**Two-locker delivery robot for hotels**

**Who and why**
A rental firm places these robots in hotels to take room service and parcels from the desk to the guest's door. They get shoved, leaned on, wiped wet and moved by van. The firm repairs them on site.

**Must do**
- Two lockers, opening separately by power; each takes 10 kg and a box 300 x 250 x 200 mm, and stays shut to other guests
- One locker catches a 300 ml spill
- At least 1 m/s with full lockers; nine hours on a charge
- 1-in-12 ramps; lift sills to 20 mm
- Stops from full speed within 1 m on the level, and before stairs
- Touchscreen that bears a 100 N push

**Must fit**
- At most 600 long, 550 wide, 1,200 mm high; 65 kg empty
- Turns round within a 750 mm circle
- Doors open fully with a wall 120 mm from either side
- 24 V system, 450 W rated load
- Existing dock: two contacts facing up, 100 mm apart, 23 mm above the floor and 38 mm out from its wall plate; beacon 222 mm up; 4 A. Recharges in five hours

**Safety**
- A closing door presses a hand with at most 30 N
- No 12 mm finger reaches a door drive from an open locker
- Bumping someone at 0.3 m/s cuts the drive, without a hard blow
- Latching stop button within reach of anyone standing beside it
- ISO 13482

**Business**
- 2,000 a year; build cost at most 2,500 US dollars
- Battery, sensors, door motors and covers change on site with hand tools
- The maker assembles in its own hall and buys from regional shops: casting, moulding, machining, sheet metal, extrusion, printing, forming, springs, electronics

## Design

**What a hotel floor asks**

1. **Load cases.** I budget 55 kg empty, so 75 kg full. A 1-in-12 ramp then needs 61 N, and starting at 0.6 m/s² another 45 N. A bump at 0.3 m/s carries ½ x 75 x 0.3² = 3.4 J. For the doors, a guest's hand is the worst load, not the leaf's weight.

**Turning in a lift on wheels that still grip**

2. **Drive wheels amidships, four castors at the corners.** The farthest corner is then about 297 mm from the centre, which makes a 600 mm circle. Drive wheels at the tail, where the rear castors are, would put the nose about 435 mm away. That is an 870 mm circle, and too much.

3. **Sprung drive wheels.** Six wheels on a rigid frame would leave the driven ones hanging over a hollow. Each therefore sits on an arm with about 15 mm of travel each way. An 87 N spring on a 251:204 lever gives 107 N. The 3.5 kg hub motor and the arm bring the tyre to about 150 N. The pivot is 204 mm ahead of the axle and 120 mm up, so braking takes 120/204 = 0.59 of its force off the tyre's load. At a friction of 0.5 the two tyres brake with 150/1.295 = 116 N, or 1.54 m/s². I set the stop at 1.4.

4. **Hub motors without gears.** Each gives 5.5 N m rated on an 82.5 mm radius: 133 N for the pair, against 106 N for starting on the ramp. Full speed is 1.2 m/s. Two bearings in each hub carry the wheel, and 18 mm thick aluminium clamps hold the shaft by its flats.

**Seeing ankles under a loaded tower**

5. **Lidar between base and tower.** On the head it would scan over feet and bags. Here it looks through a 24 mm slit, 229 mm up, over 254 degrees. The tower stands on five short pillars outside that view: four at the sides, behind the slit's inner wall, and one straight behind the lidar. Without the fifth, the 3 mm drive plate would hang 209 mm ahead of its first support.

6. **Other eyes.** A depth camera under the screen dips 25 degrees. Two range sensors watch the floor close ahead, and two cliff sensors look straight down.

**Opening a locker beside a wall**

7. **Crank and guide link, not a hinge.** A leaf hinged at its rear edge would stand about 145 mm outside the tower at 90 degrees, and on its way swing about 100 mm ahead of the bumper. On a driven crank and a gooseneck guide link it ends about 84 mm outside.

8. **Drive and clutch.** A worm gearmotor (1.8 N m, 30 rpm) and a 15:40 belt give 4.8 N m at the crank and 98 degrees in 1.5 s. I allow 1 N m for moving a leaf, and the current limit stops it at 2 as it opens and at 1.1 as it closes. A guest will still wrench a leaf, so the pulley is squeezed between two linings: 265 N x 0.4 x 19 mm x 2 = 4 N m. The gearbox then sees 1.5 N m. The crank shaft runs in two 608 bearings.

9. **One drive, used four times.** The lower drives sit under the lower locker. The upper ones are the same pieces turned over above the upper locker. Cranks, links and cams flip to serve left and right. The cost aim decides this: one set of parts in batches of 8,000 a year.

**A frame that carries, a skin that can be changed**

10. **Frame.** Base plate 5 mm, lidar deck and drive plates 3 mm, all steel. Four posts of 20 x 20 aluminium profile carry 5 mm aluminium shelves. The shelves lie on 4 mm pins through the posts, so the lockers' weight doesn't hang on the grip of slot nuts. With 100 N at its nose a shelf sees about 12 MPa.

11. **Skin.** The large covers are 3 mm injection-moulded ABS. Vacuum-formed covers would save tooling, but need trimming and bonded fixings on every copy, and spares must fit without fettling. A side shell snaps into the frame with six ball studs and takes two screws.

12. **Bumper.** A steel bar on a 12 mm rod slides in two bushes about 100 mm apart overall, so that a corner blow doesn't wedge it. Switches trip after 3 mm, at about 18 N, and rubber buffers meet after 5. The covers are clear for 14.

**Nine hours, and a stop that doesn't skid**

13. **Supply.** A 25.6 V, 15 Ah lithium iron phosphate pack holds 384 Wh, or 42 W for nine hours.

14. **Stop.** One contact of the button makes the servo drive brake, which takes 0.86 s from full speed. The other opens the contactor after 1 s. The computers stay on.

15. **Cables.** Most power leads climb behind one side of the lockers and most data leads behind the other, both outside the lidar's view. Each wheel lead arches over to its arm. No wire goes to a leaf.

**Making**
- Plates, brackets, links, cams: laser cut, bent where needed. Press tools aren't worth buying at these numbers.
- Covers, leaves, liners: injection moulded, with drafted bosses and ribs.
- Posts, pillars, clamps, camera wedges: sawn profile.
- Housings, pivot posts, spring seats, crank shafts: turned.
- Drip tray: vacuum formed.
- Bought: hub motors, castors, gearmotors, belts, pulleys, bearings, battery, servo drive, computers, display, sensors, switches, fasteners.

**Assembly and service**
1. Base plate with castors, servo drive, power board, wheel arms and lower pillars.
2. Lidar deck with sensors, controller and computer; then the cowl from the front.
3. Tower built apart: lower drives, posts, shelves, liners, upper drives, screen, leaves, belly plate. It's screwed down onto four pillars on the deck. The fifth, at the front, comes with the tower and is screwed from below, through a hole in the base plate.
4. Battery from below, then covers, skirt and bumper.

With the bumper off, the cowl draws forward and frees the lidar. With the belly plate off too, the lower door motors drop out. The upper ones are under the head.

**Check**
What must change below isn't in the model yet. That and the open tests hold up release, above all stairs, ramps, door force, lock, creeping and tipping.
- Lockers: met. Clear space is about 290 wide, at least 213 high and about 320 mm deep. Two keeper pins stand 18 mm above the upper sill, so a box must be lifted over them.
- Spill: met at rest, about 0.75 l in the lower locker on the level. On a 1-in-12 ramp a mean depth of 8.7 mm over 179 x 263 mm still gives 0.4 l. For that the tray is 18 mm high; at 12 it would hold only about 0.16 l there. In a full stop the liquid leans by 1.4/9.81 = 0.14 and only 0.24 l stays in: missed on the move. The tray must be 22 mm high, which then holds 0.37 l and leaves boxes 209 mm.
- Speed: met, 1.2 m/s. Ramp: met for climbing. Going down, grip leaves only (116 − 61)/75 = 0.7 m/s² for braking, so the controller caps speed there at 0.5 m/s, which takes 0.18 m and 0.7 s, before the contactor opens.
- 20 mm sill: missed from rest. There a 75 mm castor needs a push 1.9 times its load. While the tyres push their most, 213 N, the full front pair carries about 155 N if the castors share evenly, and so needs 295 N. A run-up is to be tested. Larger castors would need a higher and wider base, so I ask the buyer: will a run-up do?
- Stop: met by calculation, 0.51 m.
- Stairs: to be tested. The cliff sensors are 79 mm ahead of the front castors' contact, enough only up to 0.47 m/s. Above that the camera must see the edge. Near mapped stairs, or with the camera blind, it keeps to 0.3 m/s, which takes 32 mm and leaves over 0.1 s to react. Nothing looks down behind, so cliff sensors must be added there.
- Size: met, 528 x 468 x 1,082 mm. Circle: met, 600 mm. Mass: 55 kg, to be weighed.
- Wall: met, 84 mm. Dock: met in its sizes; the robot's contacts are rigid, so the pressure must come from the dock's and is to be tested.
- Recharge: not shown. With the robot switched off it takes 15 Ah / 4 A = 3.75 h. Its electronics at full load would take 1.4 of the 4 A, and so 5.8 h. On the dock, the screen with its computer, lidar, camera and fans therefore sleep; the other 19 W take 0.74 A, and 15 / 3.26 = 4.6 h, to be timed with the converters' losses and the slower end of the charge. Past five hours, the navigation computer must sleep too.
- Rated load: to be checked. With the doors still, 2 x 200 + 36 = 436 W leaves 14 W for the converters' losses and the coils that hold both wheel brakes open.
- Nine hours: to be tested. Electronics at full load take 36 of the 42 W, and the brakes' coils up to 14 W more on the move, so it needs long waits between runs, and sleeps in them too. Driving comes on top; its share of the day is to be worked out. If that is too much, the pack must grow, but the dock gives at most 4 A x 5 h = 20 Ah.
- Door force: not shown yet. The leaves' rear edges press hardest, worst at the top of a lower one, which moves only 38 mm per radian of the crank: 2 N m would give 53 N there. Closing is therefore limited to 1.1 N m, so 1.1 / 0.038 = 29 N. Where the leaves meet it's 11 N along the edge's path and 14 N straight across. The current limit's spread and the motor's momentum aren't in these sums, and the clutch lets 4 / 0.038 = 105 N through. Closing must end slower, or the side shells need a sensing edge. The force itself, and whether a leaf still shuts, are to be tested.
- Fingers: met. The links' slots are 9.6 mm high. The ends of the lower drives' guard are bent a second time, toward the side shell's edge, and leave about 5 mm there; without that some 20 mm would stay open. They clear the shut leaf by about 6 mm.
- Shut to others: missed as a lock. About 38 N slips the clutch and sounds an alarm; in return, a trapped hand can be freed without power. Each leaf needs a solenoid bolt that drops only once it's shut, at some cost; its place, its drive and its release without power are to be worked out.
- Screen: 54 MPa in its bracket, which yields at about 190; to be tested.
- Bump: to be tested, above all on a corner. Until the brakes bite, a trapped leg takes 3.4 J over 14 mm, so 240 N on average; a longer, softer stroke must be designed.
- Stop button: met, its top at 1,082 mm, with 27 mm for fingers on each side.
- ISO 13482: to be assessed. Service: provided for, to be tried on site. The battery comes out below, so a stand for 55 kg is needed as well.
- Wet wiping, van: open. Water can enter at vents and door gaps, and nothing takes a strap; drip edges and lashing points must be drawn.
- Cost: not costed, and due before release. Shared door drives, laser-cut sheet and sawn profile serve it.
- Other weak spots: with power cut, the robot creeps on a ramp. With the ballast below, the ramp pulls with 69 N, so each hub needs a spring brake of over 69 x 0.0825/2 = 2.85 N m, with a hand release; whether such a hub still clears its arm is to be checked. Pushed sideways at 1 m, the empty robot lifts two castors at 120 N x 252/1,000 = 30 N. Castors set wider and low ballast must together let it be leaned on, as either alone gives only some 40 N within 550 mm and 65 kg; how much is to be worked out. Grip then gives a full 85 kg only 116/85 = 1.36 m/s² on the level and 0.55 down a ramp, so the stop must be set at 1.25, which takes 0.58 m. The open wheel arms twist by an estimated 0.8 degree standing, and must be stiffened.

design.py (build123d, millimetres) builds the pieces and their assembly, and ends with product, the parts list, where each made piece names the folder of its shop programs. Its other words: bodies: what moves as one, the first standing still; joins: how the copies of a body hold; joints: a tree, each at 0 in the pose drawn; flexible: thin and springy; stops: copies that meet at the end of a range; loops: pins that close a linkage; couples: gears, screws, belts and cables; followers: pushed along until they touch; rolls: how it runs on the floor; springs: their two ends; cables: drawn only; order: each copy with the way it comes from, and how far; show: about six seconds of the product at work; along: threaded on before the wire is fixed; carries: the load of its use; yearly: how many are made in a year; spec: the ratings, loads, sizes and flows of such a product; drives: what moves each axis; tools: tool points with their payload. Part 1 of 4:

FILE: design.py
"""Hotel delivery robot: two lockers behind four power doors, on a differential-drive base. The front is -x, its left is -y."""

import functools
import math
from collections import defaultdict, namedtuple
from contextlib import contextmanager

from build123d import *


# ---------------------------------------------------------------- the skin
WALL = 3
SEAM = 0.6  # between covers that stand still
DOOR_GAP = 3
TOWER = [(0, 257, 259, 235), (90, 255, 259, 234), (250, 252, 258, 232), (420, 241, 256, 231), (590, 226, 252, 230), (720, 213, 247, 229), (830, 199, 241, 226),
         (900, 184, 235, 221), (945, 168, 230, 214), (1000, 140, 222, 203), (1100, 70, 205, 180)]  # height, nose, tail, half width
FULL_FRONT, FULL_REAR = 3.2, 4.2  # how square the plan is: 2 is an ellipse
STATIONS = 24  # points on half a section
SLOPE = 26
HEAD = Plane((-32, 0, 1024), (math.cos(math.radians(SLOPE)), 0, math.sin(math.radians(SLOPE))), (-math.sin(math.radians(SLOPE)), 0, math.cos(math.radians(SLOPE))))  # the head's top, under the bezel
SCREEN = (115, 114, 175, 3.9)  # to its lower edge, to its upper edge, half width, fullness
CROWN = (129, 124, 186, 3.9)  # where the head turns down from the screen
HEAD_SEAM, BRIM = 29, 57  # below the head's top
BRIM_TOP, BRIM_FOOT = (175, 168, 200, 3.9), (190, 175, 208, 3.9)
NECK_TOP, NECK_FOOT = (190, 156, 178, 3.6), (200, 219, 193, 3.8)
NECK_TOP_DEPTH, NECK_FOOT_Z = 69, 866
SHOULDER_Z, SHOULDER_KNEE, SHOULDER_TIP = 850, 30, (-48, 930)
ROUNDS = (14, 14, 9, 9, 12, 20)  # shoulder, neck's foot, neck's top, brim's foot, brim's top, crown


def ease(value, start, end):
    t = min(max((value - start) / (end - start), 0), 1)
    return t * t * (3 - 2 * t)


def tower_row(z):
    """Nose, tail and half width at a height, on smooth curves through the rows."""
    k = max(i for i in range(len(TOWER) - 1) if i == 0 or TOWER[i][0] <= z)
    before, a, b, after = TOWER[max(k - 1, 0)], TOWER[k], TOWER[k + 1], TOWER[min(k + 2, len(TOWER) - 1)]
    h = b[0] - a[0]
    t = (z - a[0]) / h
    return [(1 + 2 * t) * (1 - t) ** 2 * a[i] + t * t * (3 - 2 * t) * b[i] + h * t * (1 - t) * ((1 - t) * (b[i] - before[i]) / (b[0] - before[0]) - t * (after[i] - a[i]) / (after[0] - a[0])) for i in (1, 2, 3)]


def plan_point(station, nose, tail, half, full=None):
    """A point of a rounded plan: station 0 is its nose, STATIONS its tail, by way of the left side."""
    c, s = -math.cos(math.pi * station / STATIONS), math.sin(math.pi * station / STATIONS)
    n = full or (FULL_FRONT if c < 0 else FULL_REAR)
    q = (abs(c) ** n + abs(s) ** n) ** (-1 / n)
    return Vector((nose if c < 0 else tail) * c * q, -half * s * q)


def tower_line(height):
    """Half a section that lies on the tower, at a height that may change along x."""
    points = []
    for station in range(STATIONS + 1):
        z = height(0)
        for _ in range(12):
            point = plan_point(station, *tower_row(z))
            z = (z + height(point.X)) / 2
        points.append(plan_point(station, *tower_row(z)) + Vector(0, 0, z))
    return points


def head_line(depth, plan):
    return [HEAD.from_local_coords(plan_point(station, *plan) - Vector(0, 0, depth)) for station in range(STATIONS + 1)]


def under_screen(depth, x):
    return HEAD.origin.Z + (x - HEAD.origin.X) * math.tan(math.radians(SLOPE)) - depth / math.cos(math.radians(SLOPE))


def shoulder_height(x):
    """Level at the back, climbing to the tip of the notch, and from there down to the nose with the head."""
    climb = SHOULDER_Z + (SHOULDER_KNEE - x) * (SHOULDER_TIP[1] - SHOULDER_Z) / (SHOULDER_KNEE - SHOULDER_TIP[0])
    fall = SHOULDER_TIP[1] + (x - SHOULDER_TIP[0]) * math.tan(math.radians(SLOPE))
    rear = (SHOULDER_Z + climb + math.hypot(SHOULDER_Z - climb, 12)) / 2
    return (rear + fall - math.hypot(rear - fall, 12)) / 2


@functools.cache
def skin_lines():
    """The sections of the whole outside, from the floor to the screen."""
    def blend(front, rear, start, end):
        return [a + (b - a) * ease(a.X, start, end) for a, b in zip(front, rear)]

    def graded(a, b):
        growth = max((b - a).length / 14, 1) ** (1 / 3)
        steps = [growth**k for k in (0, 1, 2, 3, 3, 2, 1, 0)]
        return [a + (b - a) * sum(steps[:k]) / sum(steps) for k in range(1, 8)]

    notch = (SHOULDER_TIP[0] - 27, SHOULDER_KNEE - 8)
    lines = [tower_line(lambda x: z) for z in range(10, 720, 70)]
    lines += [tower_line(lambda x: 710 + share * (shoulder_height(x) - 710)) for share in (0.25, 0.45, 0.62, 0.75, 0.84)]
    foot = [plan_point(station, *NECK_FOOT) for station in range(STATIONS + 1)]
    corners = [tower_line(lambda x: shoulder_height(x) - 40), tower_line(shoulder_height),
               blend(tower_line(lambda x: shoulder_height(x) + 7), [p + Vector(0, 0, shoulder_height(p.X + 8) + NECK_FOOT_Z - SHOULDER_Z) for p in foot], *notch),
               blend(tower_line(lambda x: under_screen(BRIM - 3, x)), head_line(NECK_TOP_DEPTH, NECK_TOP), *notch),
               blend(tower_line(lambda x: under_screen(BRIM - 11, x)), head_line(BRIM, BRIM_FOOT), *notch),
               blend(tower_line(lambda x: under_screen(HEAD_SEAM - 2, x)), head_line(HEAD_SEAM - 2, BRIM_TOP), *notch),
               head_line(0, CROWN), head_line(0, SCREEN)]
    for before, corner, after, size in zip(corners, corners[1:], corners[2:], ROUNDS):
        ends = [[c + (p - c) * min(size / (p - c).length, 0.34) for p, c in zip(line, corner)] for line in (before, after)]
        if corner is not corners[1]:
            lines += zip(*[graded(a, b) for a, b in zip(last, ends[0])]) if corner is corners[3] else [[(a + b) / 2 for a, b in zip(last, ends[0])]]
        lines += [[a * (1 - t) ** 2 + c * 2 * t * (1 - t) + b * t * t for a, c, b in zip(ends[0], corner, ends[1])] for t in (0, 0.33, 0.67, 1)]
        last = ends[1]
    return lines + [[a + (b - a) * t for a, b in zip(last, corners[-1])] for t in (0.35, 0.7, 1)]


def inward(lines, depth):
    """The same sections, moved square to the surface."""
    moved = []
    for k, line in enumerate(lines):
        row = [Vector(line[1].X, -line[1].Y, line[1].Z), *line, Vector(line[-2].X, -line[-2].Y, line[-2].Z)]
        ups = [sum((v.normalized() for v in (lines[min(k + 1, len(lines) - 1)][i] - p, p - lines[max(k - 1, 0)][i]) if v.length), Vector()) for i, p in enumerate(line)]
        moved.append([p + up.cross((row[i + 2] - p).normalized() + (p - row[i]).normalized()).normalized() * depth for i, (p, up) in enumerate(zip(line, ups))])
    return moved


def closed(line):
    """A whole section from its left half."""
    points = line[::-1] + [Vector(p.X, -p.Y, p.Z) for p in line[1:-1]]
    return Wire([Edge.make_spline(points, periodic=True, parameters=list(range(len(points) + 1)))])


def drum(rows):
    """A solid through level sections of the tower: (height, how far inside the skin)."""
    return Solid.make_loft([closed([plan_point(k, *[size - inset for size in tower_row(z)]) + Vector(0, 0, z) for k in range(STATIONS + 1)]) for z, inset in rows])


@functools.cache
def skin(depth=0):
    """The body of the robot as one solid, or what lies so deep inside it."""
    lines = inward(skin_lines(), depth)
    lines[0] = [Vector(p.X, p.Y, 10 - depth) for p in lines[0]]
    lines[-1] = head_line(depth, SCREEN)
    return Solid.make_loft([closed(line) for line in lines])


# ---------------------------------------------------------------- seams and what shows
SKIRT_Z, SKIRT_TUCK, BUMPER_TUCK = (25, 75), 9, 6  # how far skirt and bumper curve in at their feet
BUMPER_TOP, BUMPER_END, BUMPER_PROUD, BUMPER_LEAD, BUMPER_LIP = 92, -136, 7, 7, 16  # proud all round, and set ahead by its lead: its nose is 14 before the cowl
BUMPER_LAP = 16  # so much of each end laps over cowl and skirt, and slides along their outside; there its top falls to the skirt's height
SLIT_Z, SLIT_END = (229, 253), 59  # the cowl comes off along a seam below the slit's end
BAND_Z, BAND_WIDTH = (580, 599), 25
BAND_LIP, LEAF_REST = 9, (-99, 218.5, 18)  # a lip's height, and x, y and width of a tab, 1.5 behind the leaves' rear ends
KEEPER_AT, KEEPER, KEEPER_Z, HOOK_Z = Vector(-206, 22), (6, 50), 567, {"lower": 572.5, "upper": 612}  # a hook on each leaf's free end closes round a pin in the upper shelf
KEEPER_HOLE = KEEPER[0] - 0.02  # reamed under size: its grip alone holds the upright pin
HOOK = (22, 2.2, 12, 4.5)  # wide, thick, how far its fingers pass the pin, and how much its mouth flares
JAMB_BEVEL = (8, 2)  # wide and deep
RIB = (1.3, 8)  # thin and high
DOOR_TOP = 940
DOOR_SEAM = [(-101, 253), (-70, 836), (-111, 915), (-112, 970)]  # x and z of the gap beside the leaves
CHIN = (66, 914, 88)  # half width at its foot, its foot, half width at the doors' top
POD_TILT, POD_DEPTH, POD_LOBE, POD_LOBE_Y, POD_WAIST = 22, 33, 25, 51, 22
POD = Plane((-172, 0, 946), (0, -1, 0), (-math.cos(math.radians(POD_TILT)), 0, math.sin(math.radians(POD_TILT))))  # the pad on the head that carries camera and pod
POD_SCREW_Y, POD_EYE, POD_WINDOW = 54, (18, 0.8), (55, -10.5, 18.5)  # a dish in each lobe; the window under the waist: length, and where it starts across and along the pod
CAMERA, CAMERA_SNOUT, CAMERA_SCREW_Y, CAMERA_DIP = (60, 17, 18), (52, 10, 5), 36, 25  # sees the floor from 0.6 m ahead, and things up to its own height
WEDGE_L, WEDGE_FOOT, WEDGE_FACE, WEDGE_SCREWS, WEDGE_THREAD = 22, (-7.5, 9.5), 21, [(-7, 3), (7, 3)], 6.5
WEDGE_SLOPE = Pos(0, -9, 0) * Rot(POD_TILT + CAMERA_DIP, 0, 0)
CAMERA_SEAT = WEDGE_SLOPE * Pos(0, 15.6, 0)
WEDGE_HOLES = [CAMERA_SEAT, *[Pos(x, y, 0) * Rot(180, 0, 0) for x, y in WEDGE_SCREWS]]
CROWN_LINE = (21, 1.4)  # a step round the head, above its seam: how far under the top, and how wide
BEZEL_T, DISPLAY, DISPLAY_CASE = 2.5, (125, 222), (146, 238, 12)
HEAD_SPRUE = Vector(88, 0, 0.3)  # a pad under the bezel
STOP_AT, STOP_HOLE = (101, 0, 1055), 16.5  # the stop button stands upright behind the screen, higher than the crown by more than its travel
STOP_U, STOP_WELL = 139, (38, 84)  # its trough leaves 27 for a finger on each side, to twist it free
NOTCH = [(189, (-270, 14), (-224.5, 91), (-246, 187)), (233, (-256, 6), (-204, 94), (-225.5, 190))]  # each side of the cowl's prow: a height and three corners
NOTCH_WINDOW, WINDOW_T = (34, 14, 3), 1  # length, height and corner; thickness
WINDOW_OPENING = (28, 10)  # behind it, for a range sensor
SLIT_WALL_TOP = 249.5  # passes under the belly plate's screws
SLIT_WALL = [(-120, 30, 20), (-20, 185, 60), (80, 237)]  # leaves the lidar 254 degrees
BACK_HALF = 100
VENT, VENT_PITCH, VENTS = (110, 3.5), 11, [(250, 112, 4), (238, 680, 5), (160, 934, 3)]  # air in, air out and speakers
DOCK_EYE = (253, 222)  # x and z of the receiver that steers it onto the dock's beacon
SERVICE_X, SERVICE_Z, SERVICE_SIZE, BUTTON_Y = 232, 805, (110, 40), 32

# ---------------------------------------------------------------- base
WHEEL_D, WHEEL_W, TRACK = 165, 45, 360
AXLE_Z, AXLE_D, AXLE_FLATS = WHEEL_D / 2, 16, 14
BASE_Z, BASE_T = 100, 5
BASE_TOP = BASE_Z + BASE_T
PILLAR_L, DECK_T = 88, 3
DECK_Z = BASE_TOP + PILLAR_L
DECK_TOP = DECK_Z + DECK_T
LOWER_PILLARS = [(x, side * y) for x, y in ((-112, 178), (112, 178), (-112, 40)) for side in (-1, 1)]
NOSE_PILLAR, NOSE_KEY = (-94, 0), 13  # carries the tower's front, in the lidar's blind side and beside two lower pillars; the hole in the base plate that its screw passes
UPPER_PILLARS = [(x, side * y) for x, y in ((34, 170), (194, 125)) for side in (-1, 1)]
CASTORS = [(x, y) for x in (-158, 158) for y in (-126, 126)]
CASTOR_D, CASTOR_W, CASTOR_TRAIL, CASTOR_PLATE, CASTOR_HOLES = 75, 25, 30, (67, 77, 2.5), (51.5, 61.5)
ARM_Y, ARM_W, ARM_T, ARM_PIVOT, ARM_SWING = 128, 44, 4, (-204, 120), 4.15  # a long arm: braking takes only 0.59 of its force off the tyre's load
ARM_ROOT_X = -115  # where the web ends and the cheeks reach on alone
CLAMP = (44, 30, 18)  # along x, along the shaft, thick
CLAMP_BOLTS, CLAMP_GAP = 30, 1
ARM_WEB_Z = AXLE_Z + CLAMP_GAP / 2 + CLAMP[2]
ARM_TAIL_X, ARM_TAIL_Z = 73, (BASE_TOP + DECK_Z - ARM_T) / 2
BUFFER_X, BUFFER_D, BUFFER_H = 97, 20, 20
BRACKET_T, BRACKET_INSIDE, BRACKET_BOLTS, PIVOT_L = 3, ARM_W + 2.4, 18, 50
SPRING_X, SEAT_D, SEAT_H, SEAT_SPIGOT, SEAT_CHAMFER = 47, 32, 12.5, (24, 7), 2  # the chamfer at its foot clears the arm's bends
WHEEL_SPRING = dict(wire=2.5, outer=30, active_coils=7, free_length=95, fitted_length=DECK_Z - ARM_WEB_Z - ARM_T - 2 * SEAT_H)  # 87 N, which with the wheel's weight is 150 N at the tyre; the castors keep half of the empty robot
BATTERY, PAD, PAD_FREE, PAD_T, TRAY_T = (160, 164, 68), (110, 90, 8), 3, 2, 2  # the foam pad is squeezed by a third
TRAY_BOLTS = [(x, y) for x in (-96, 96) for y in (-60, 60)]
SERVO_X, SERVO, SERVO_HOLES, EAR_T = -20, (134, 97, 31), (110, 109), 2.5
BATTERY_LEAD, GAUGE_LEAD, LEAD_HOLE, SWITCH_LEAD, CONTACT_LEAD = (72, 0), (72, -28), (-84, 64), (-160, 46), (227, 66)
GUIDE_Y, GUIDE_Z, GUIDE_L, GUIDE_SLOT, BUMPER_TAB_X, BUMPER_BUFFER_Y = 40, 66, 30, (10.3, 8.3), -211, 21
GUIDE_X = BUMPER_TAB_X + BASE_T - GUIDE_L  # the back of the bumper's bar
BUMPER_TRAVEL = BUMPER_TAB_X - BUFFER_H - GUIDE_X
ROD, ROD_THREAD, ROD_TAB_X = (12, 130), 16, -118  # its two bushes span 100, so that a blow on a corner doesn't wedge it
BAR_T, BAR_HALF, BAR_FOOT = 3, 76, 52
BUMPER_SPRING = dict(wire=1, outer=13, active_coils=7, free_length=33, fitted_length=BUMPER_TAB_X - GUIDE_X)
BUMPER_SWITCH, BUMPER_SPACER, BUMPER_SLACK = (-190, 46), 10, 0.3
CLIFF_AT, CLIFF, CLIFF_HOLES = (-207, 90), (12, 24, 8), 32  # looks at the floor ahead of each front castor
CLIFF_SCREWS = [(CLIFF_AT[0], side * CLIFF_AT[1] + y) for y in (-CLIFF_HOLES / 2, CLIFF_HOLES / 2) for side in (-1, 1)]
SKIRT_POSTS, SKIRT_STANDOFF = [(-112, -203), (-112, 203), (112, -203), (112, 203), (224, 0)], 70
CONTACT_AT, CONTACT, CONTACT_STUDS = (221, 50), (36, 26, 2), 18  # meets the dock's foot
CONTACT_SLEEVE, SLEEVE_HEAD = (7, WALL + 0.1), (9, 1)  # brass, round each stud and longer than the skirt is thick: the nut clamps lug, sleeve and contact, and no plastic
LUG_RING, LUG_BARREL, LUG_SLEEVE = (4.3, 8, 0.75), (3.3, 4.8), (4.3, 7, 10)  # ring terminal M4: hole, outside and thickness; diameter and length; diameter, start and length
LIDAR_X, LIDAR, LIDAR_HEAD, LIDAR_HOLES = -160, (60, 60, 28), (50, 27), 44
LIDAR_ROOM = (58, 11)  # belly plate and fascia are cut away over its head: so wide, and so far above it
RANGE_AT, RANGE_TONGUE, RANGE_SEAT, RANGE_DIP = (-205, 66), (32, 14), 9.5, 15  # a tongue of the deck: its root, width and length, the sensor's place on it, and how far that looks down
RANGE_SENSOR, RANGE_HOLES = (12, 8, 7), 22  # sees from level down to the floor 0.4 m ahead of the bumper
COWL_POSTS = [(x, side * y) for x, y in ((-150, 95), (-72, 165)) for side in (-1, 1)]
COMPUTER_X, COMPUTER, COMPUTER_HOLES = 115, (120, 110, 42), (90, 122)

# ---------------------------------------------------------------- tower
PROFILE, PLATE_T, SHELF_T, BELLY_T, BELLY_STANDOFF, BRIDGE_T = 20, 3, 5, 1.5, 30, 2
LOWER_DRIVE_Z, UPPER_DRIVE_Z, UPPER_DRIVE_X = DECK_TOP + PILLAR_L + PLATE_T, 884, 58
LEVELS = {"lower": Pos(0, 0, LOWER_DRIVE_Z), "upper": Pos(UPPER_DRIVE_X, 0, UPPER_DRIVE_Z) * Rot(180, 0, 0)}  # z of a drive points at its locker
SHELF_Z = {"lower": 333, "upper": 587}
FRONT_POST, REAR_POST = (0, 165), (160, 80)
POSTS = [(x, side * y) for x, y in (FRONT_POST, REAR_POST) for side in (-1, 1)]
POST_L, TAB_HOLE = UPPER_DRIVE_Z - LOWER_DRIVE_Z, 22
LINER_H, LINER_HALF, LINER_WING, LINER_DRAFT, LINER_SCREWS = {"lower": 248, "upper": 255}, 150, -55, 0.6, (60, 200)
LINER_BACK, SPRUE_PAD = REAR_POST[0] - PROFILE / 2, 1.3
LINER_PULL = Vector(1, 0, 0).rotate(Axis.Y, LINER_DRAFT)
DRIP_TRAY, DRIP_TRAY_X, DRIP_TRAY_T = (180, 264, 18), 42, 1.8
BELLY_POSTS = [(x, side * y) for x, y in ((-160, 46), (-55, 150)) for side in (-1, 1)]
TRUNK, GROMMET_D, SMALL_GROMMET_D = (204, 80), 24, 12
FAN_X, FAN, FAN_HOLES = 186, (50, 15), 40
FAN_SCREWS = [(FAN_X + side * FAN_HOLES / 2, side * FAN_HOLES / 2) for side in (-1, 1)]
SHELF_NOSE = {"lower": [(-237, 110, 70), (-131, 216, 70)], "upper": [(-214, 212, 122)]}  # the lower one is the locker's sill
SHELF_FLANGE, SHELF_PIN = (-52, 140, 208), (4, 40)  # from x, to x, at y; the spring pins in the posts that a shelf lies on
POST_PINS = [z - SHELF_T - SHELF_PIN[0] / 2 - LOWER_DRIVE_Z for z in SHELF_Z.values()]
JAMB_X = -40
SIDE_SCREWS = {"neck": (100, 160, 930), "cheek": (-53, 185, 932)}  # where a side shell's bosses are screwed to the frame, under the head
SIDE_STUDS = {"deck": (150, 203.5, 174), "lower plate": (JAMB_X, 203.5, 268), **{level: (190, 185.5, z + TAB_HOLE) for level, z in SHELF_Z.items()},
              **{f"{level} jamb": (JAMB_X, SHELF_FLANGE[2] + 3.5, z + TAB_HOLE) for level, z in SHELF_Z.items()}}  # further down, ball studs snap into rubber sockets, which take up the shell's shrinkage
SIDE_RIBS = [(JAMB_X, 268, 860), (40, 262, 810), (110, 116, 810)]  # x, foot and top
STUD_SETBACK, STUD_SOCKET = 3.5, (9, 4.5)  # from a boss to its tab; a socket's hole and bore
BACK_SCREWS, BACK_SCREW_Y = {"deck": (238, 174), "lower": (232, SHELF_Z["lower"] + TAB_HOLE), "upper": (232, SHELF_Z["upper"] + TAB_HOLE), "neck": (186, 902)}, 42
CLINCH = {3: 4.2, 4: 5.4, 6: 8.7}  # holes for clinch nuts
TAPPING_BOSS, TAPPING_PILOT, TAPPING_HOLE = 7, 2.9, 3.9  # for 3.5 mm screws
BAND_SCREWS = [(x, side * y) for x, y in ((-203, 60), (-163, 178)) for side in (-1, 1)]
HEAD_BRACKET_HALF, HEAD_BRACKET_X, HEAD_FEET_Y, HEAD_FEET_X, HEAD_SCREWS = 130, (-35, 72), 143, (-22, 58), (184, 190)
DISPLAY_HOLES, DISPLAY_LEAD_U, SCREEN_PC, SCREEN_PC_HOLES = (110, 190), -58, (72, 100, 18), (50, 114)
ANTENNA, ANTENNA_AT = (15, 45, 1), (35, 700)
SPEAKER_AT, SPEAKER, SPEAKER_HOLES = (122, 115), (54, 30, 17), 64
SPEAKER_SCREWS = [(SPEAKER_AT[0] + x, side * SPEAKER_AT[1]) for x in (-SPEAKER_HOLES / 2, SPEAKER_HOLES / 2) for side in (-1, 1)]
HEAD_FEET = [(x, side * HEAD_FEET_Y) for x in HEAD_FEET_X for side in (-1, 1)]

# ---------------------------------------------------------------- door drives, in the frame of a drive plate, for its +y leaf
CRANK_AT, CRANK_PIN, GUIDE_AT, GUIDE_PIN = Vector(-126, 70), Vector(-195, 14), Vector(-113, 162), Vector(-201, 136)
GUIDE_ELBOWS = [Vector(-148, 108), Vector(-161, 102)]  # the gooseneck passes round the side shell's edge
DOOR_SWING = 98
LINK_Z, LINK_STOCK, LINK_T, LINK_W, LINK_EYE, LINK_PIN = 17, 8, 7.2, 18, 20, 8  # ground on both faces, to 0.02, from plate that may be 0.6 off
LINK_SHOULDER, LINK_BUSH, THRUST_WASHER = 10, 7.5, (8.4, 16, 1.6)  # the bush's flange, the link and the washer leave 0.2 of the pin's shoulder
CARRIER_Z, CARRIER_T = LINK_Z + LINK_T + 1, 4
CORNER = Plane((0, 0, 0), (1, 1, 0), (-1, 1, 0))  # x across the leaf's corner, z out through it
CARRIER_WAIST, CARRIER_FRONT = (-212, 88), -237  # clears the side shell's edge when the leaf is open
CARRIER_FACE, CARRIER_MID, CARRIER_W, CARRIER_H = 256, -19, 64, 133
CARRIER_SCREWS = [(-23, 56), (23, 56), (3, 124), (23, 124)]  # from the flange's middle, and how high: each has a boss of 9 or more before it
HOUSING_D, HOUSING_H, HOUSING_PCD, HOUSING_THREAD, BEARING = 38, 16, 30, 8, (8, 22, 7)
SHAFT_D, SHAFT_COLLAR, SHAFT_FLATS, SHAFT_END, SHAFT_STUD = 8, 11.5, 6.5, -36.5, 6
PIVOT_POST_D, PIVOT_POST_PCD = 28, 19
CAM_Z, CAM_T, CAM_R, CAM_LOBE, CAM_NOSE, CAM_ANGLE = -6, 3, 22, 25, 6, 230
LINING, CLUTCH_T = (32, 44, 1), 3  # a slip clutch: the crank's pulley is squeezed between linings on the cam and on the clutch plate, which both have the shaft's flats
DISC_SPRING, DISC_FREE, DISC_SET, DISCS = (6.2, 12.5, 0.5), 0.85, 0.62, 3  # DIN 2093, in series: 265 N, so that it slips at 4 N m, twice the drive's peak; the gearbox then bears 1.5 of its 1.8 N m
PULLEY_Z, PULLEY_L, PULLEY_FACE, PULLEY_FLANGE = CAM_Z - CAM_T - LINING[2], 20.2, 10.3, 1.2
PULLEY_RIM = PULLEY_FACE + 2 * PULLEY_FLANGE
CLUTCH_Z = PULLEY_Z - PULLEY_RIM - LINING[2]
BELT_PITCH, BELT_TEETH, BELT_W, BELT_CENTRES, BIG_TEETH, SMALL_TEETH = 5, 56, 9, 68.34, 40, 15  # HTD 5M
MOTOR_AT = CRANK_AT + Vector(BELT_CENTRES, 0)
MOTOR_HOLES = [(x, y) for x in (-13, 35) for y in (-15, 15)]
MOTOR_PLATE, MOTOR_PLATE_SCREWS = [(-36, 12, 5), (-20, 29, 8), (60, 29, 5)], [(-29, 0), (52, -23), (52, 23)]  # from the motor's shaft
MOTOR_HATCH = [(-23, 22, 3), (43, 22, 3), (43, 17.5, 1.5), (102, 17.5, 3)]  # the motor stands through the drive plate, and comes out on its own plate, away from the locker
STOP_POST, STOP_REACH = (10, 25), {0: 60, DOOR_SWING: 30}  # how far out the crank meets its posts, shut and open
SWITCH_HINGE, SWITCH_REACH, SWITCH_LIFT, SWITCH_ROLLER, SWITCH_T, SWITCH_HOLES, SWITCH_PRESS = Vector(-8.6, 7.6), (16, 3.4), 12.5, 4.8, 6.4, 9.5, 9  # it switches at 7.5 degrees and bottoms at 10.5
SHUT_REACH, SHUT_STANDOFF = 48, 16  # the crank's own edge works the shut switch, half a degree before the post: the leaves are then 5 apart
FASCIA, FASCIA_T, FASCIA_BEND, FASCIA_LIP = (-178, 105, 120), 2, 31, 18  # its face, the half width of its front and the length of a wing; how far a wing is bent back, and a lower one's end once more; the length of that end
FASCIA_Z = {"lower": (-32, 40), "upper": (-56, 41)}
FASCIA_SLOT, FASCIA_SCREWS = (3, 110, 1.2), [(y, -16) for y in (-80, 0, 80)]  # where the links' slot starts on the front and ends on a wing, and its room over and under them: a finger doesn't pass
DRIVE_HOLE = (30, 0)  # the leads and plugs of motors and shut switches go through here

# ---------------------------------------------------------------- the maker's boards: size, middle, and the places of their plugs
BOARD_T, BOARD_R, BOARD_STANDOFF, BOARD_MARGIN = 1.6, 3, 8, 5
POWER_BOARD, POWER_BOARD_X = (130, 110), 168
POWER_PLUGS = {"battery": (-50, 20), "drive": (-50, -20), "charge": (54, 26), "stop": (56, -4), "doors": (58, -27), "key": (30, 47), "battery data": (-41, -48), "drive signals": (-26, -48), "controller": (-6, -48),
               "computer": (12, -48), "screen": (22, -48), "lower fan": (32, -48), "upper fan": (42, -48)}
XT60_PITCH = 7.2  # the battery's plug
CONTROLLER, CONTROLLER_X = (76, 96), -28
CONTROLLER_PLUGS = {"supply": (31, -18), "serial": (31, 24), "dock": (0, 41), **{f"{name} {side}": (-31, side * y) for name, y in (("bumper", 7), ("cliff", 19), ("range", 31)) for side in (-1, 1)}}
DOOR_BOARD, DOOR_BOARD_X = (76, 76), -28  # on the belts' side of its drive plate
DOOR_PLUGS = {f"{name} {side}": (x, side * y) for name, x, y in (("bus", 31, 12), ("motor", -10, 31), ("shut", -31, 8), ("open", -31, 19)) for side in (-1, 1)}


# ---------------------------------------------------------------- ways of drawing
def outline(*corners):
    """A flat polygon; a corner's third number rounds it."""
    with BuildSketch() as sketch:
        Polygon(*[corner[:2] for corner in corners], align=None)
        for x, y, radius in (corner for corner in corners if len(corner) > 2):
            fillet(sketch.vertices().sort_by_distance((x, y, 0))[0], radius)
    return sketch.face()


def both_sides(half):
    return [*half, *[(x, -y, *radius) for x, y, *radius in half[::-1]]]


def grid(along_x, along_y, x=0, y=0):
    return [(x + i * along_x / 2, y + j * along_y / 2) for i in (-1, 1) for j in (-1, 1)]


def block(plane, corners, start, end):
    return Solid.extrude(plane.offset(start) * outline(*corners), plane.z_dir * (end - start))


def pad(plane, length, width, radius, depth, draft=2):
    """A rounded block that widens from its face on the plane."""
    grow = depth * math.tan(math.radians(draft))
    faces = [plane.offset(z) * outline(*[(i * (length / 2 + g), j * (width / 2 + g), radius + g)[:3 if radius else 2] for i, j in ((-1, -1), (1, -1), (1, 1), (-1, 1))]) for z, g in ((0, 0), (depth, grow))]
    return Solid.make_loft([face.outer_wire() for face in faces], ruled=True)


def boss(point, way, diameter, length, hole=0, seat=None):
    """A drafted boss from its end face toward the wall, cored all the way; seat is the diameter and depth for an insert."""
    plane = Plane(point, z_dir=way)
    cone = Solid.make_cone(diameter / 2, diameter / 2 + length * math.tan(math.radians(1)), length, plane)
    if hole:
        cone = cone.cut(Solid.make_cone(hole / 2, hole / 2 - length * math.tan(math.radians(0.6)), length, plane))
    return cone.cut(pin(point, way, *seat)) if seat else cone


def pin(point, way, diameter, length):
    return Solid.make_cylinder(diameter / 2, length, Plane(point, z_dir=way))


def holes(points, diameter):
    """Through holes along z in the part being built."""
    with Locations(*points):
        Hole(diameter / 2, 1000)


def turned(*profile):
    """Revolves (radius, z) about z into the part being built."""
    revolve(Plane.XZ * outline(*profile), Axis.Z)


def inside_radius(thickness):
    return 1.5 * thickness if thickness > 4 else thickness


def bend(root, start, end, thickness):
    """Adds a square bend along x of the root: the sheet runs on along y and folds toward z. Gives the plane of the flange's inside."""
    r = inside_radius(thickness)
    with BuildSketch(Plane(root.from_local_coords((start, 0, r)), root.y_dir, root.x_dir)) as section:
        Circle(r + thickness)
        Circle(r, mode=Mode.SUBTRACT)
        Rectangle(3 * r, 3 * r, align=(Align.MIN, Align.MAX), mode=Mode.INTERSECT)
    extrude(section.sketch, end - start, dir=root.x_dir)
    return Plane(root.from_local_coords((0, r, r)), root.x_dir, -root.y_dir)


def flange(root, width, height, thickness, holes_at=(), diameter=0, corner=3):
    """Adds a bend and the flange beyond it; its height and its holes are measured from the sheet's face."""
    inside = bend(root, -width / 2, width / 2, thickness)
    with BuildSketch(inside) as face:
        top = height - inside_radius(thickness)
        add(outline((-width / 2, 0), (width / 2, 0), *[(x, top, corner) if corner else (x, top) for x in (width / 2, -width / 2)]))
        for x, y in holes_at:
            with Locations((x, y - inside_radius(thickness))):
                Circle(diameter / 2, mode=Mode.SUBTRACT)
    extrude(face.sketch, thickness, dir=-inside.z_dir)
    return inside


def fold_line(point, out, up, thickness):
    """The root of a bend whose flange has its outer face at the point."""
    return Plane(Vector(point) - Vector(out) * (inside_radius(thickness) + thickness), Vector(out).cross(Vector(up)), up)


def tab(point, out, up, width, height, thickness, holes_at, diameter, reach=70):
    """Frees a tongue in the plate being built, with a relief on each side, and bends it up."""
    root, relief = fold_line(point, out, up, thickness), thickness + 0.5
    with BuildSketch(root) as notch:
        Rectangle(width + 2 * relief, reach, align=(Align.CENTER, Align.MIN))
        with GridLocations(width + relief, 0, 2, 1):
            SlotCenterToCenter(thickness, relief, rotation=90)
    extrude(notch.sketch, thickness, dir=-root.z_dir, mode=Mode.SUBTRACT)
    flange(root, width, height, thickness, holes_at, diameter)


def side_tab(name, face_z, thickness):
    """For a side shell's screw, or for the socket of its stud."""
    (x, y, z), setback, diameter = (SIDE_STUDS[name], STUD_SETBACK, STUD_SOCKET[0]) if name in SIDE_STUDS else (SIDE_SCREWS[name], 0, 5)
    for side in (-1, 1):
        tab((x, side * (y - setback), face_z), (0, side, 0), (0, 0, math.copysign(1, z - face_z)), 22, abs(z - face_z) + 9, thickness, [(0, abs(z - face_z))], diameter)


def back_tab(name, face_z, thickness):
    x, z = BACK_SCREWS[name]
    tab((x, 0, face_z), (1, 0, 0), (0, 0, math.copysign(1, z - face_z)), 2 * BACK_SCREW_Y + 20, abs(z - face_z) + 9, thickness, [(y, abs(z - face_z)) for y in (-BACK_SCREW_Y, BACK_SCREW_Y)], CLINCH[4])


def bracket_bolts(side):
    return [(ARM_PIVOT[0], side * ARM_Y + y) for y in (-BRACKET_BOLTS / 2, BRACKET_BOLTS / 2)]


def board_holes(size, x=0):
    return grid(size[0] - 2 * BOARD_MARGIN, size[1] - 2 * BOARD_MARGIN, x)


def three_holes(pitch_circle, centre=Vector()):
    return [centre + Vector(pitch_circle / 2, 0).rotate(Axis.Z, turn) for turn in (0, 120, 240)]


def at(point, z_dir=(0, 0, 1), x_dir=None):
    return Plane(origin=point, x_dir=x_dir, z_dir=z_dir).location


def heading(vector):
    return math.degrees(math.atan2(vector.Y, vector.X))


def roller_at(pressed=0):
    return SWITCH_HINGE + Vector(*SWITCH_REACH).rotate(Axis.Z, SWITCH_LIFT - pressed)


def switch_holes(place):
    return [(place * Pos(x, 0, 0)).position for x in (-SWITCH_HOLES / 2, SWITCH_HOLES / 2)]


def open_switch_place(side):
    """Under the drive plate, where the cam's lobe presses its roller when the leaf is open."""
    return Pos(CRANK_AT.X, side * CRANK_AT.Y, -PLATE_T) * Rot(0, 0, side * (CAM_ANGLE - DOOR_SWING)) * Pos(CAM_LOBE + SWITCH_ROLLER / 2, 0, 0) * Rot(180, 0, 0) * Rot(0, 0, 90) * Pos(-roller_at(SWITCH_PRESS))


def shut_switch_foot(side):
    """On the drive plate, under the standoffs that lift the switch to the crank's edge; their slots run along y."""
    roller = roller_at(SWITCH_PRESS)
    return Pos(CRANK_AT.X, side * CRANK_AT.Y, 0) * Rot(0, 0, side * heading(CRANK_PIN - CRANK_AT)) * Pos(SHUT_REACH - roller.X, side * ((LINK_W + SWITCH_ROLLER) / 2 + roller.Y), 0)


def crank_stop(side, swing):
    """The post that the crank's edge meets after so many degrees; its slot runs along y."""
    aside = (LINK_W + STOP_POST[0]) / 2 * (-1 if swing else 1)
    return Pos(CRANK_AT.X, side * CRANK_AT.Y, 0) * Rot(0, 0, side * (heading(CRANK_PIN - CRANK_AT) - swing)) * Pos(STOP_REACH[swing], side * aside, 0)


def bumper_switch_seat(side):
    """Under its spacers; its lever trails, and looks outward."""
    return at((BUMPER_SWITCH[0], side * BUMPER_SWITCH[1], BASE_Z - BUMPER_SPACER), DOWN, ASTERN)


def switch_on(seat, turned_over):
    return seat * Pos(0, 0, SWITCH_T) * Rot(180, 0, 0) if turned_over else seat


def carrier_screws(side):
    """Where the leaf's bosses meet the carrier, and the way out through the leaf."""
    points = [CORNER.x_dir * (CARRIER_MID + x) + CORNER.z_dir * CARRIER_FACE + Vector(0, 0, z) for x, z in CARRIER_SCREWS]
    return [at((p.X, side * p.Y, p.Z), (-1, side, 0)) for p in points]


def notch_corners(side, wall):
    return [[Vector(x + 0.7 * wall, side * (y - 0.2 * wall), z - wall) for x, y in (*corners, (-300, 190), (-300, 6))] for z, *corners in NOTCH]


def window_plane(side):
    """On the notch's wall that looks ahead and outward."""
    (mouth, foot, *_), (_, top, *_) = notch_corners(side, 0)
    normal = (mouth - foot).cross(top - foot).normalized() * side
    middle = foot + (top - foot) * 0.24 + (mouth - foot).normalized() * 30
    return Plane(middle, mouth - foot, normal)


def window_halves(side):
    """The outer and the inner half of a sensor's opening. The wall leans so far that the mould's halves meet in it: one forms the sill, the other the lintel."""
    pane, (length, high) = window_plane(side), WINDOW_OPENING
    out = Vector(pane.z_dir.X, pane.z_dir.Y).normalized()
    lean, thick = (size / pane.z_dir.dot(out) for size in (pane.z_dir.Z * high / 2, WALL))
    meeting = [(lean - thick - 0.1, -high / 2), (0.1 - lean, high / 2)]
    return [block(Plane(pane.origin, out, out.cross(Vector(UP))), [*meeting, (x, high / 2), (x, -high / 2)], -length / 2, length / 2) for x in (2 * WALL, -3 * WALL)]


def range_fold(side):
    """The axis of a tongue's bend, turned with the tongue, which runs on along -x."""
    return Pos(RANGE_AT[0], side * RANGE_AT[1], DECK_TOP + DECK_T) * Rot(0, 90 - RANGE_DIP, 0)


def range_seat(side):
    return range_fold(side) * at((-RANGE_SEAT, 0, -2 * DECK_T), DOWN, (0, 1, 0))


# ---------------------------------------------------------------- mouldings
Form = namedtuple("Form", "body region room openings", defaults=[()])  # a cover is the part of a body that lies in a region, less its room and its openings
UP, DOWN, AHEAD, ASTERN = (0, 0, 1), (0, 0, -1), (-1, 0, 0), (1, 0, 0)


def shell(form):
    with BuildPart() as cover:
        add(form.body)
        add(form.region, mode=Mode.INTERSECT)
        add([form.room, *form.openings], mode=Mode.SUBTRACT)
    return cover.part


def mirrored(part):
    with BuildPart() as other:
        add(part.mirror(Plane.XZ))
    return other.part


def box(x0, x1, y0, y1, z0, z1):
    return Solid.make_box(x1 - x0, y1 - y0, z1 - z0, Plane((x0, y0, z0)))


def door_seam(z, shift):
    (x0, z0), (x1, z1) = next(pair for pair in zip(DOOR_SEAM, DOOR_SEAM[1:]) if z <= pair[1][1])
    return x0 + (x1 - x0) * (z - z0) / (z1 - z0) + shift, z


def seam_bends(shift):
    return [(DOOR_SEAM[1][0] + shift, DOOR_SEAM[1][1], 70), (DOOR_SEAM[2][0] + shift, DOOR_SEAM[2][1], 50)]


def head_seam(x, shift):
    return x, under_screen(HEAD_SEAM + shift, x)


def chin(gap):
    foot, z, top = CHIN
    slope = (top - foot) / (DOOR_TOP - z)
    half = [(foot + gap, z - gap, 10 + gap), (foot + gap + slope * 50, z - gap + 50)]
    return block(Plane.YZ, [*half, *[(-y, *rest) for y, *rest in half[::-1]]], -300, -118)


def rib(plane, length):
    """A drafted rib along x of the plane, from there out into the wall."""
    return pad(plane, length, RIB[0], 0, 40, 0.55)


def under_ribs():
    return drum([(z, WALL + RIB[1]) for z in range(90, 950, 70)])


def jamb_bevel(depth):
    """What the bevel along the doors' gap takes off the left side, or off what lies so deep under it."""
    wide, deep = JAMB_BEVEL
    heights = (SLIT_Z[1] - 4, 400, 540, 680, 820, 852, 902, DOOR_TOP + 13)
    seam = FilletPolyline([(x, 0, z) for x, z, *_ in (door_seam(heights[0] - 1, DOOR_GAP / 2), *seam_bends(DOOR_GAP / 2), door_seam(heights[-1] + 1, DOOR_GAP / 2))], radius=60)

    def section(z):
        edge, (nose, _, half) = seam.intersect(Plane.XY.offset(z))[0].X, tower_row(z)
        near, far = [Vector(x, depth + sunk - half * (1 - (-x / nose) ** FULL_FRONT) ** (1 / FULL_FRONT), z) for x, sunk in ((edge, deep), (edge + wide, 0))]
        near, far = near + (near - far) / 2, far + (far - near) / 2
        return Wire.make_polygon([near, far, far + Vector(1, -15, 0), near + Vector(-1, -25, 0)])

    first, *others = [Solid.make_loft([section(low + (high - low) * k / 3) for k in range(4)]) for low, high in zip(heights, heights[1:])]
    return first.fuse(*others)


@functools.cache
def side_form():
    edge, foot = DOOR_GAP / 2, SKIRT_Z[1] + SEAM
    region = block(Plane.XZ, [(SLIT_END, foot), (300, foot), head_seam(300, SEAM), head_seam(DOOR_SEAM[3][0] + edge, SEAM), *seam_bends(edge)[::-1], door_seam(SLIT_Z[1], edge), (SLIT_END, SLIT_Z[1], 8)], BACK_HALF, 300)
    bosses = [boss((x, -y, z), (0, -1, 0), 9.5, 45, 4.6, (5, 8)) for x, y, z in (*SIDE_SCREWS.values(), *SIDE_STUDS.values())]  # for M4 inserts
    ribs = [rib(Plane((x, -SHELF_FLANGE[2], (low + high) / 2), UP, (0, -1, 0)), high - low) for x, low, high in SIDE_RIBS]
    bores = [pin((x, -y, z), (0, -1, 0), 8, 45) for x, y, z in SIDE_STUDS.values()]
    ribs = Compound(ribs).cut(under_ribs(), *bores).solids()
    return Form(skin(), region, skin(WALL).cut(*bosses, *ribs, jamb_bevel(WALL)), [jamb_bevel(0)])


@functools.cache
def make_left_side_shell():
    return shell(side_form())


def make_right_side_shell():
    return mirrored(make_left_side_shell())


@functools.cache
def back_form():
    foot = SKIRT_Z[1] + SEAM
    region = block(Plane.XZ, [(60, foot), (300, foot), head_seam(300, SEAM), head_seam(60, SEAM)], SEAM - BACK_HALF, BACK_HALF - SEAM)
    screws = [Vector(x, side * BACK_SCREW_Y, z) for x, z in BACK_SCREWS.values() for side in (-1, 1)]
    eye = Vector(DOCK_EYE[0], 0, DOCK_EYE[1])
    service = Plane((SERVICE_X, 0, SERVICE_Z), (0, 1, 0), ASTERN)
    length, width = SERVICE_SIZE
    room = skin(WALL).cut(*[boss(p, ASTERN, 14, 40) for p in screws], boss(eye - Vector(WALL, 0, 0), ASTERN, 28, 20), pad(service.offset(-WALL), length + 2 * WALL, width + 2 * WALL, 12 + WALL, 30))
    openings = [boss(p + Vector(WALL, 0, 0), ASTERN, 9.4, 40).fuse(pin(p - Vector(1, 0, 0), ASTERN, 5.5, 6)) for p in screws]  # wide holes take up the panel's shrinkage
    openings.append(pad(service, length, width, 12, 30).fuse(*[pin((SERVICE_X - 4, y, SERVICE_Z), ASTERN, 16.2, 6) for y in (-BUTTON_Y, 0, BUTTON_Y)]))
    openings.append(boss(eye, ASTERN, 22, 20).fuse(pin(eye - Vector(WALL + 1, 0, 0), ASTERN, 16.2, 6)))
    openings += [pad(Plane((x, 0, first + VENT_PITCH * k), (0, 1, 0), ASTERN), *VENT, 0, 36, 1) for x, first, count in VENTS for k in range(count)]
    return Form(skin(), region, room, openings)


def make_back_panel():
    return shell(back_form())


def crown_step():
    """What the step takes off the head, from the doors' seam on one side to that on the other."""
    (depth, wide), top = CROWN_LINE, HEAD.offset(-CROWN_LINE[0])
    rim = top.to_local_coords(section(skin(), top).wire()).offset_2d(-wide)
    core = Face(Wire([Edge.make_spline([rim @ (k / 96) for k in range(96)], periodic=True)]))
    start = HEAD.to_local_coords(Vector(DOOR_SEAM[3][0], 0, under_screen(depth, DOOR_SEAM[3][0]))).X
    return top.location * box(start, 300, -300, 300, 0, 6).cut(Solid.extrude(Pos(0, 0, -1) * core, (0, 0, 8)))


@functools.cache
def head_form():
    foot, edge = DOOR_TOP + DOOR_GAP, DOOR_SEAM[3][0] + DOOR_GAP / 2 - SEAM
    region = block(Plane.XZ, [(-300, foot), (edge, foot), head_seam(edge, 0), head_seam(300, 0), (300, 1300), (-300, 1300)], -300, 300).fuse(chin(0))

    def pod_pad(inset):  # its underside leans back, so that it leaves the mould with the head
        half, high = POD_SCREW_Y + 9 - inset, 10 - inset
        faces = [[(-half - grow, low, z), (half + grow, low, z), (half, high, z), (-half, high, z)] for z, low, grow in ((-inset, -high, 0.6), (-inset - 24, -high - 25, 2))]
        return Solid.make_loft([Wire.make_polygon([POD.from_local_coords(corner) for corner in face]) for face in faces], ruled=True)

    def trough(wall, floor):  # its walls run square to the screen, its floor is level
        (width, length), foot = STOP_WELL, Plane(HEAD.from_local_coords((STOP_U, 0, -52)), HEAD.x_dir, HEAD.z_dir)
        return pad(foot, width + 2 * wall, length + 2 * wall, width / 2 + wall - 1, 60, 1) & box(0, 200, -100, 100, STOP_AT[2] - floor, 1200)

    depth, screws = DISPLAY_CASE[2], grid(*HEAD_SCREWS)
    region = region.fuse(trough(WALL + 0.5, WALL + 1))  # it reaches below the seam
    room = skin(WALL).fuse(pod_pad(WALL)).cut(*[boss(HEAD.from_local_coords((u, v, -depth)), HEAD.z_dir, 14, 14) for u, v in screws], trough(WALL - 0.5, WALL))
    openings = [boss(HEAD.from_local_coords((u, v, WALL - depth)), HEAD.z_dir, 9.4, 14).fuse(pin(HEAD.from_local_coords((u, v, -depth - 1)), HEAD.z_dir, 4.5, 6)) for u, v in screws]
    openings += [trough(0, 0), pad(HEAD.offset(-5), DISPLAY_CASE[0] + 3, DISPLAY_CASE[1] + 3, 4, 8), crown_step()]
    return Form(skin().fuse(pod_pad(0), boss(HEAD.from_local_coords(HEAD_SPRUE), -HEAD.z_dir, 7, 1.5)), region, room, openings)


PAD_SCREWS = [(side * CAMERA_SCREW_Y + x, y) for side in (-1, 1) for x, y in WEDGE_SCREWS]
POD_HOLES = [(-POD_SCREW_Y, 0, 4.5), (POD_SCREW_Y, 0, 4.5), (0, 0, 13), *[(x, y, 3.4) for x, y in PAD_SCREWS]]  # drilled after moulding; the middle one passes a USB plug


def make_head_cover():
    with BuildPart() as cover:
        add(shell(head_form()))
        add([pin(POD.from_local_coords((x, y, 1)), -POD.z_dir, diameter, WALL + 2) for x, y, diameter in POD_HOLES], mode=Mode.SUBTRACT)
        add(pin(STOP_AT, DOWN, STOP_HOLE, WALL + 1), mode=Mode.SUBTRACT)  # drilled as well
    return cover.part


@functools.cache
def bezel_form():
    def edge(z, inset):
        return closed([plan_point(k, *[size - inset for size in SCREEN[:3]], SCREEN[3]) + Vector(0, 0, z) for k in range(STATIONS + 1)])

    body = Solid.make_loft([edge(-1, 0), edge(BEZEL_T - 0.8, 0.2), edge(BEZEL_T, 1.2)], ruled=True)
    return Form(body, box(-200, 200, -200, 200, 0, 9), box(-200, 200, -200, 200, -9, -0.5).fuse(boss(HEAD_SPRUE + Vector(0, 0, 0.2), DOWN, 8, 2)), [pad(Plane.XY.offset(-0.2), DISPLAY[0] + 0.6, DISPLAY[1] + 0.6, 1.2, 4)])


def make_bezel():
    return shell(bezel_form())

@functools.cache
def pod_form():
    def section(z, inset):
        lobe, waist = POD_LOBE - inset, POD_WAIST - inset
        quarter = [(0, waist), (20, waist + 1.5), *[(POD_LOBE_Y + lobe * math.cos(math.radians(a)), lobe * math.sin(math.radians(a))) for a in (110, 80, 50, 25, 0)]]
        half = quarter + [(x, -y) for x, y in quarter[-2::-1]]
        points = [(x, y, z) for x, y in half + [(-x, y) for x, y in half[-2:0:-1]]]
        return Wire([Edge.make_spline(points, periodic=True, parameters=list(range(len(points) + 1)))])

    def pillow(wall):
        dome = [section(POD_DEPTH - 22 + (22 - wall) * math.sin(math.radians(a)), wall + (11 - wall) * (1 - math.cos(math.radians(a)))) for a in (10, 28, 46, 64, 80, 90)]
        return Solid.make_loft([section(POD_DEPTH - back, wall - (back - 20) * 0.03) for back in range(66, 22, -6)] + dome)

    bosses = [boss((x, 0, 0), UP, 8.6, POD_DEPTH, 3.4) for x in (-POD_SCREW_Y, POD_SCREW_Y)]
    region = box(-100, 100, -40, 40, -26, 50).cut(POD.location.inverse() * skin(-0.3))
    length, edge, sill = POD_WINDOW
    eyes, backs = [[boss((x, 0, POD_DEPTH - POD_EYE[1] - wall), UP, POD_EYE[0] + wall, 2) for x in (-POD_LOBE_Y, POD_LOBE_Y)] for wall in (0, 2.5)]
    return Form(pillow(0), region, pillow(2.5).cut(*bosses, *backs), [pad(Plane.XY.offset(sill).shift_origin((0, edge - 10, sill)), length, 20, 1, 18, 1), *eyes])


def make_pod():
    return shell(pod_form())


def make_camera_wedge():
    front, back = WEDGE_FOOT
    root, top = [(WEDGE_SLOPE * Pos(0, y, 0)).position for y in (0, WEDGE_FACE)]
    slope = math.tan(math.radians(POD_TILT + CAMERA_DIP))
    corners = [(front, 0), (back, 0), (back, top.Z - (back - top.Y) / slope), (top.Y, top.Z), (front, (front - root.Y) * slope)]
    with BuildPart() as wedge:
        extrude(Plane.YZ * outline(*corners), WEDGE_L / 2, both=True)
        with Locations(*WEDGE_HOLES):
            Hole(1.5, WEDGE_THREAD)  # tapped M3
            Hole(1.25, WEDGE_THREAD + 1.5)
    return wedge.part


def leaf_hook(level):
    """A fork on the left leaf. It slides onto its pin as the leaf shuts, and then takes a pull or a push on the free end."""
    (width, thick, reach, flare), r = HOOK, KEEPER[0] / 2 + 0.4
    middle = Plane((KEEPER_AT.X, -KEEPER_AT.Y, HOOK_Z[level]), Vector(1, -1, 0), UP)  # y points in from the leaf
    mouth = [(r + 0.25, reach + 1), (r, -r, r - 0.1), (-r, -r, r - 0.1), (-r - flare, reach + 1)]
    return pad(Plane(middle.from_local_coords((0, reach, 0)), middle.x_dir, -middle.y_dir), width, thick, 0, 56, 0.55).cut(block(middle, mouth, -5, 5))


@functools.cache
def leaf_form(level):
    edge = -DOOR_GAP / 2
    if level == "lower":
        low, high = SLIT_Z[1], BAND_Z[0] - DOOR_GAP
        region = block(Plane.XZ, [(-300, low), door_seam(low, edge), door_seam(high, edge), (-300, high)], -edge, 300)
    else:
        low = BAND_Z[1] + DOOR_GAP
        region = block(Plane.XZ, [(-300, low), door_seam(low, edge), *seam_bends(edge), door_seam(DOOR_TOP, edge), (-300, DOOR_TOP)], -edge, 300).cut(chin(DOOR_GAP))
    seats = [Plane(LEVELS[level] * place) for place in carrier_screws(-1 if level == "lower" else 1)]
    bosses = [boss(seat.origin, seat.z_dir, TAPPING_BOSS, 45, TAPPING_PILOT) for seat in seats]
    foot, end = sorted((seats[0].origin.Z, HOOK_Z[level] + (-15 if level == "lower" else 10)))
    ribs = [rib(Plane(Vector(seat.origin.X, seat.origin.Y, (foot + end) / 2) + seat.z_dir * 2, UP, seat.z_dir), end - foot) for seat in seats[:2]]
    ribs = Compound(ribs).cut(under_ribs(), *[pin(seat.origin, seat.z_dir, TAPPING_BOSS - 1.5, 45) for seat in seats]).solids()
    return Form(skin(), region, skin(WALL).cut(*bosses, *ribs, leaf_hook(level)))


@functools.cache
def make_lower_left_leaf():
    return shell(leaf_form("lower"))


def make_lower_right_leaf():
    return mirrored(make_lower_left_leaf())


@functools.cache
def make_upper_left_leaf():
    return shell(leaf_form("upper"))


def make_upper_right_leaf():
    return mirrored(make_upper_left_leaf())


@functools.cache
def band_form():
    low, high = BAND_Z
    top, end = high + BAND_LIP, door_seam(low, 0)[0]
    lip = drum([(high - 1, WALL + 1.4), (top, WALL + 1.7)]).cut(drum([(high - 2, WALL + 5.1), (top + 1, WALL + 3.5)]), block(Plane.XZ, [(end - 4, low), (300, low), (300, top + 2), (end - 7, top + 2)], -300, 300))  # a push on an upper leaf ends on it
    region = box(-300, end, -300, 300, low, top + 3).cut(drum([(low - 5, BAND_WIDTH - 1), (top + 7, BAND_WIDTH + 1)]))
    room = drum([(low - 20, WALL - 0.3), (high - WALL, WALL)]).cut(*[boss((x, y, SHELF_Z["upper"]), UP, TAPPING_BOSS, 12, TAPPING_PILOT) for x, y in BAND_SCREWS])
    keepers = [boss((KEEPER_AT.X, side * KEEPER_AT.Y, high - WALL - 1), UP, KEEPER[0] + 1, WALL + 2) for side in (-1, 1)]
    return Form(drum([(low - 15, -0.3), (high, 0)]).fuse(lip), region, room, keepers)


def make_band():
    return shell(band_form())


@functools.cache
def cowl_form():
    top, step = SLIT_Z[0], BUMPER_TOP + 1.5

    def hollow(wall):
        radius = 8 - wall
        rim = [(top - 8 + radius * math.sin(math.radians(a)), 8 - radius * math.cos(math.radians(a))) for a in (0, 22.5, 45, 67.5, 90)]
        wedge = [Plane.XY.offset(z) * outline(*both_sides([(x + wall + lean, y - (wall + lean) * 0.6, *r) for x, y, *r in SLIT_WALL])) for z, lean in ((top - 12, 0), (SLIT_WALL_TOP + 2 * wall, 1))]
        notches = [Solid.make_loft([Wire.make_polygon(corners) for corners in notch_corners(side, wall)], ruled=True) for side in (-1, 1)]
        return drum([(z, wall) for z in (50, 72, 94, 116, 138, 160, 178, 192, 202, 209, 214, 217.5)] + rim), Solid.make_loft([face.outer_wire() for face in wedge], ruled=True), notches

    body, room = [tub.fuse(wedge & box(-300, 70, -226 + wall, 226 - wall, 0, 300)).cut(*notches) for wall in (0, WALL) for tub, wedge, notches in [hollow(wall)]]
    region = block(Plane.XZ, [(-300, step), (BUMPER_END - BUMPER_LAP, step), (BUMPER_END - BUMPER_LAP + 2, SKIRT_Z[1] + SEAM), (SLIT_END - SEAM, SKIRT_Z[1] + SEAM), (SLIT_END - SEAM, 300), (-300, 300)], -300, 300)
    way = LIDAR_HEAD[0] + 3  # the lidar stands in a slot, so that the cowl draws off forward
    openings = [pad(Plane.XY.offset(top - 5).shift_origin((LIDAR_X + 20, 0, top - 5)), way + 40, way, way / 2 - 0.5, 35, 1), *[pin((x, y, top - 5), UP, 4.5, 8) for x, y in COWL_POSTS]]
    outer, inner = zip(*map(window_halves, (-1, 1)))
    return Form(body, region, room.fuse(*inner), [*openings, *outer])


def make_cowl():
    return shell(cowl_form())


def tucked(wall, floor, tuck=SKIRT_TUCK):
    """The black base, which curves in toward the floor."""
    return drum([(z, wall + tuck * math.exp((SKIRT_Z[0] - z) / 17) - 0.012 * (z - SKIRT_Z[1])) for k in range(8) for z in [SKIRT_Z[0] + floor + 16 * k]])


@functools.cache
def skirt_form():
    low, high = SKIRT_Z
    swivel = CASTORS[-1][1] + 70  # clears the castors as they turn
    opening = [(-200, swivel), (-94, swivel), (-88, 210, 5), (88, 210, 5), (94, swivel, 5), (230, swivel, 70), (230, 76, 5), (200, 64, 8)]
    region = box(BUMPER_END - BUMPER_LAP, 300, -300, 300, 0, high).cut(block(Plane.XY, both_sides(opening), 0, 60))
    room = tucked(WALL, WALL).cut(*[boss((x, y, BASE_Z - SKIRT_STANDOFF), DOWN, 11, 4) for x, y in SKIRT_POSTS])
    sleeves = grid(CONTACT_STUDS, 2 * CONTACT_AT[1], CONTACT_AT[0])
    return Form(tucked(0, 0), region, room, [pin((x, y, low - 1), UP, diameter, 7) for points, diameter in ((SKIRT_POSTS, 4.5), (sleeves, CONTACT_SLEEVE[0])) for x, y in points])


def make_skirt():
    form = skirt_form()
    with BuildPart() as skirt:
        add(form.body)
        add([form.room, *form.openings], mode=Mode.SUBTRACT)
        add(form.region, mode=Mode.INTERSECT)
    return skirt.part
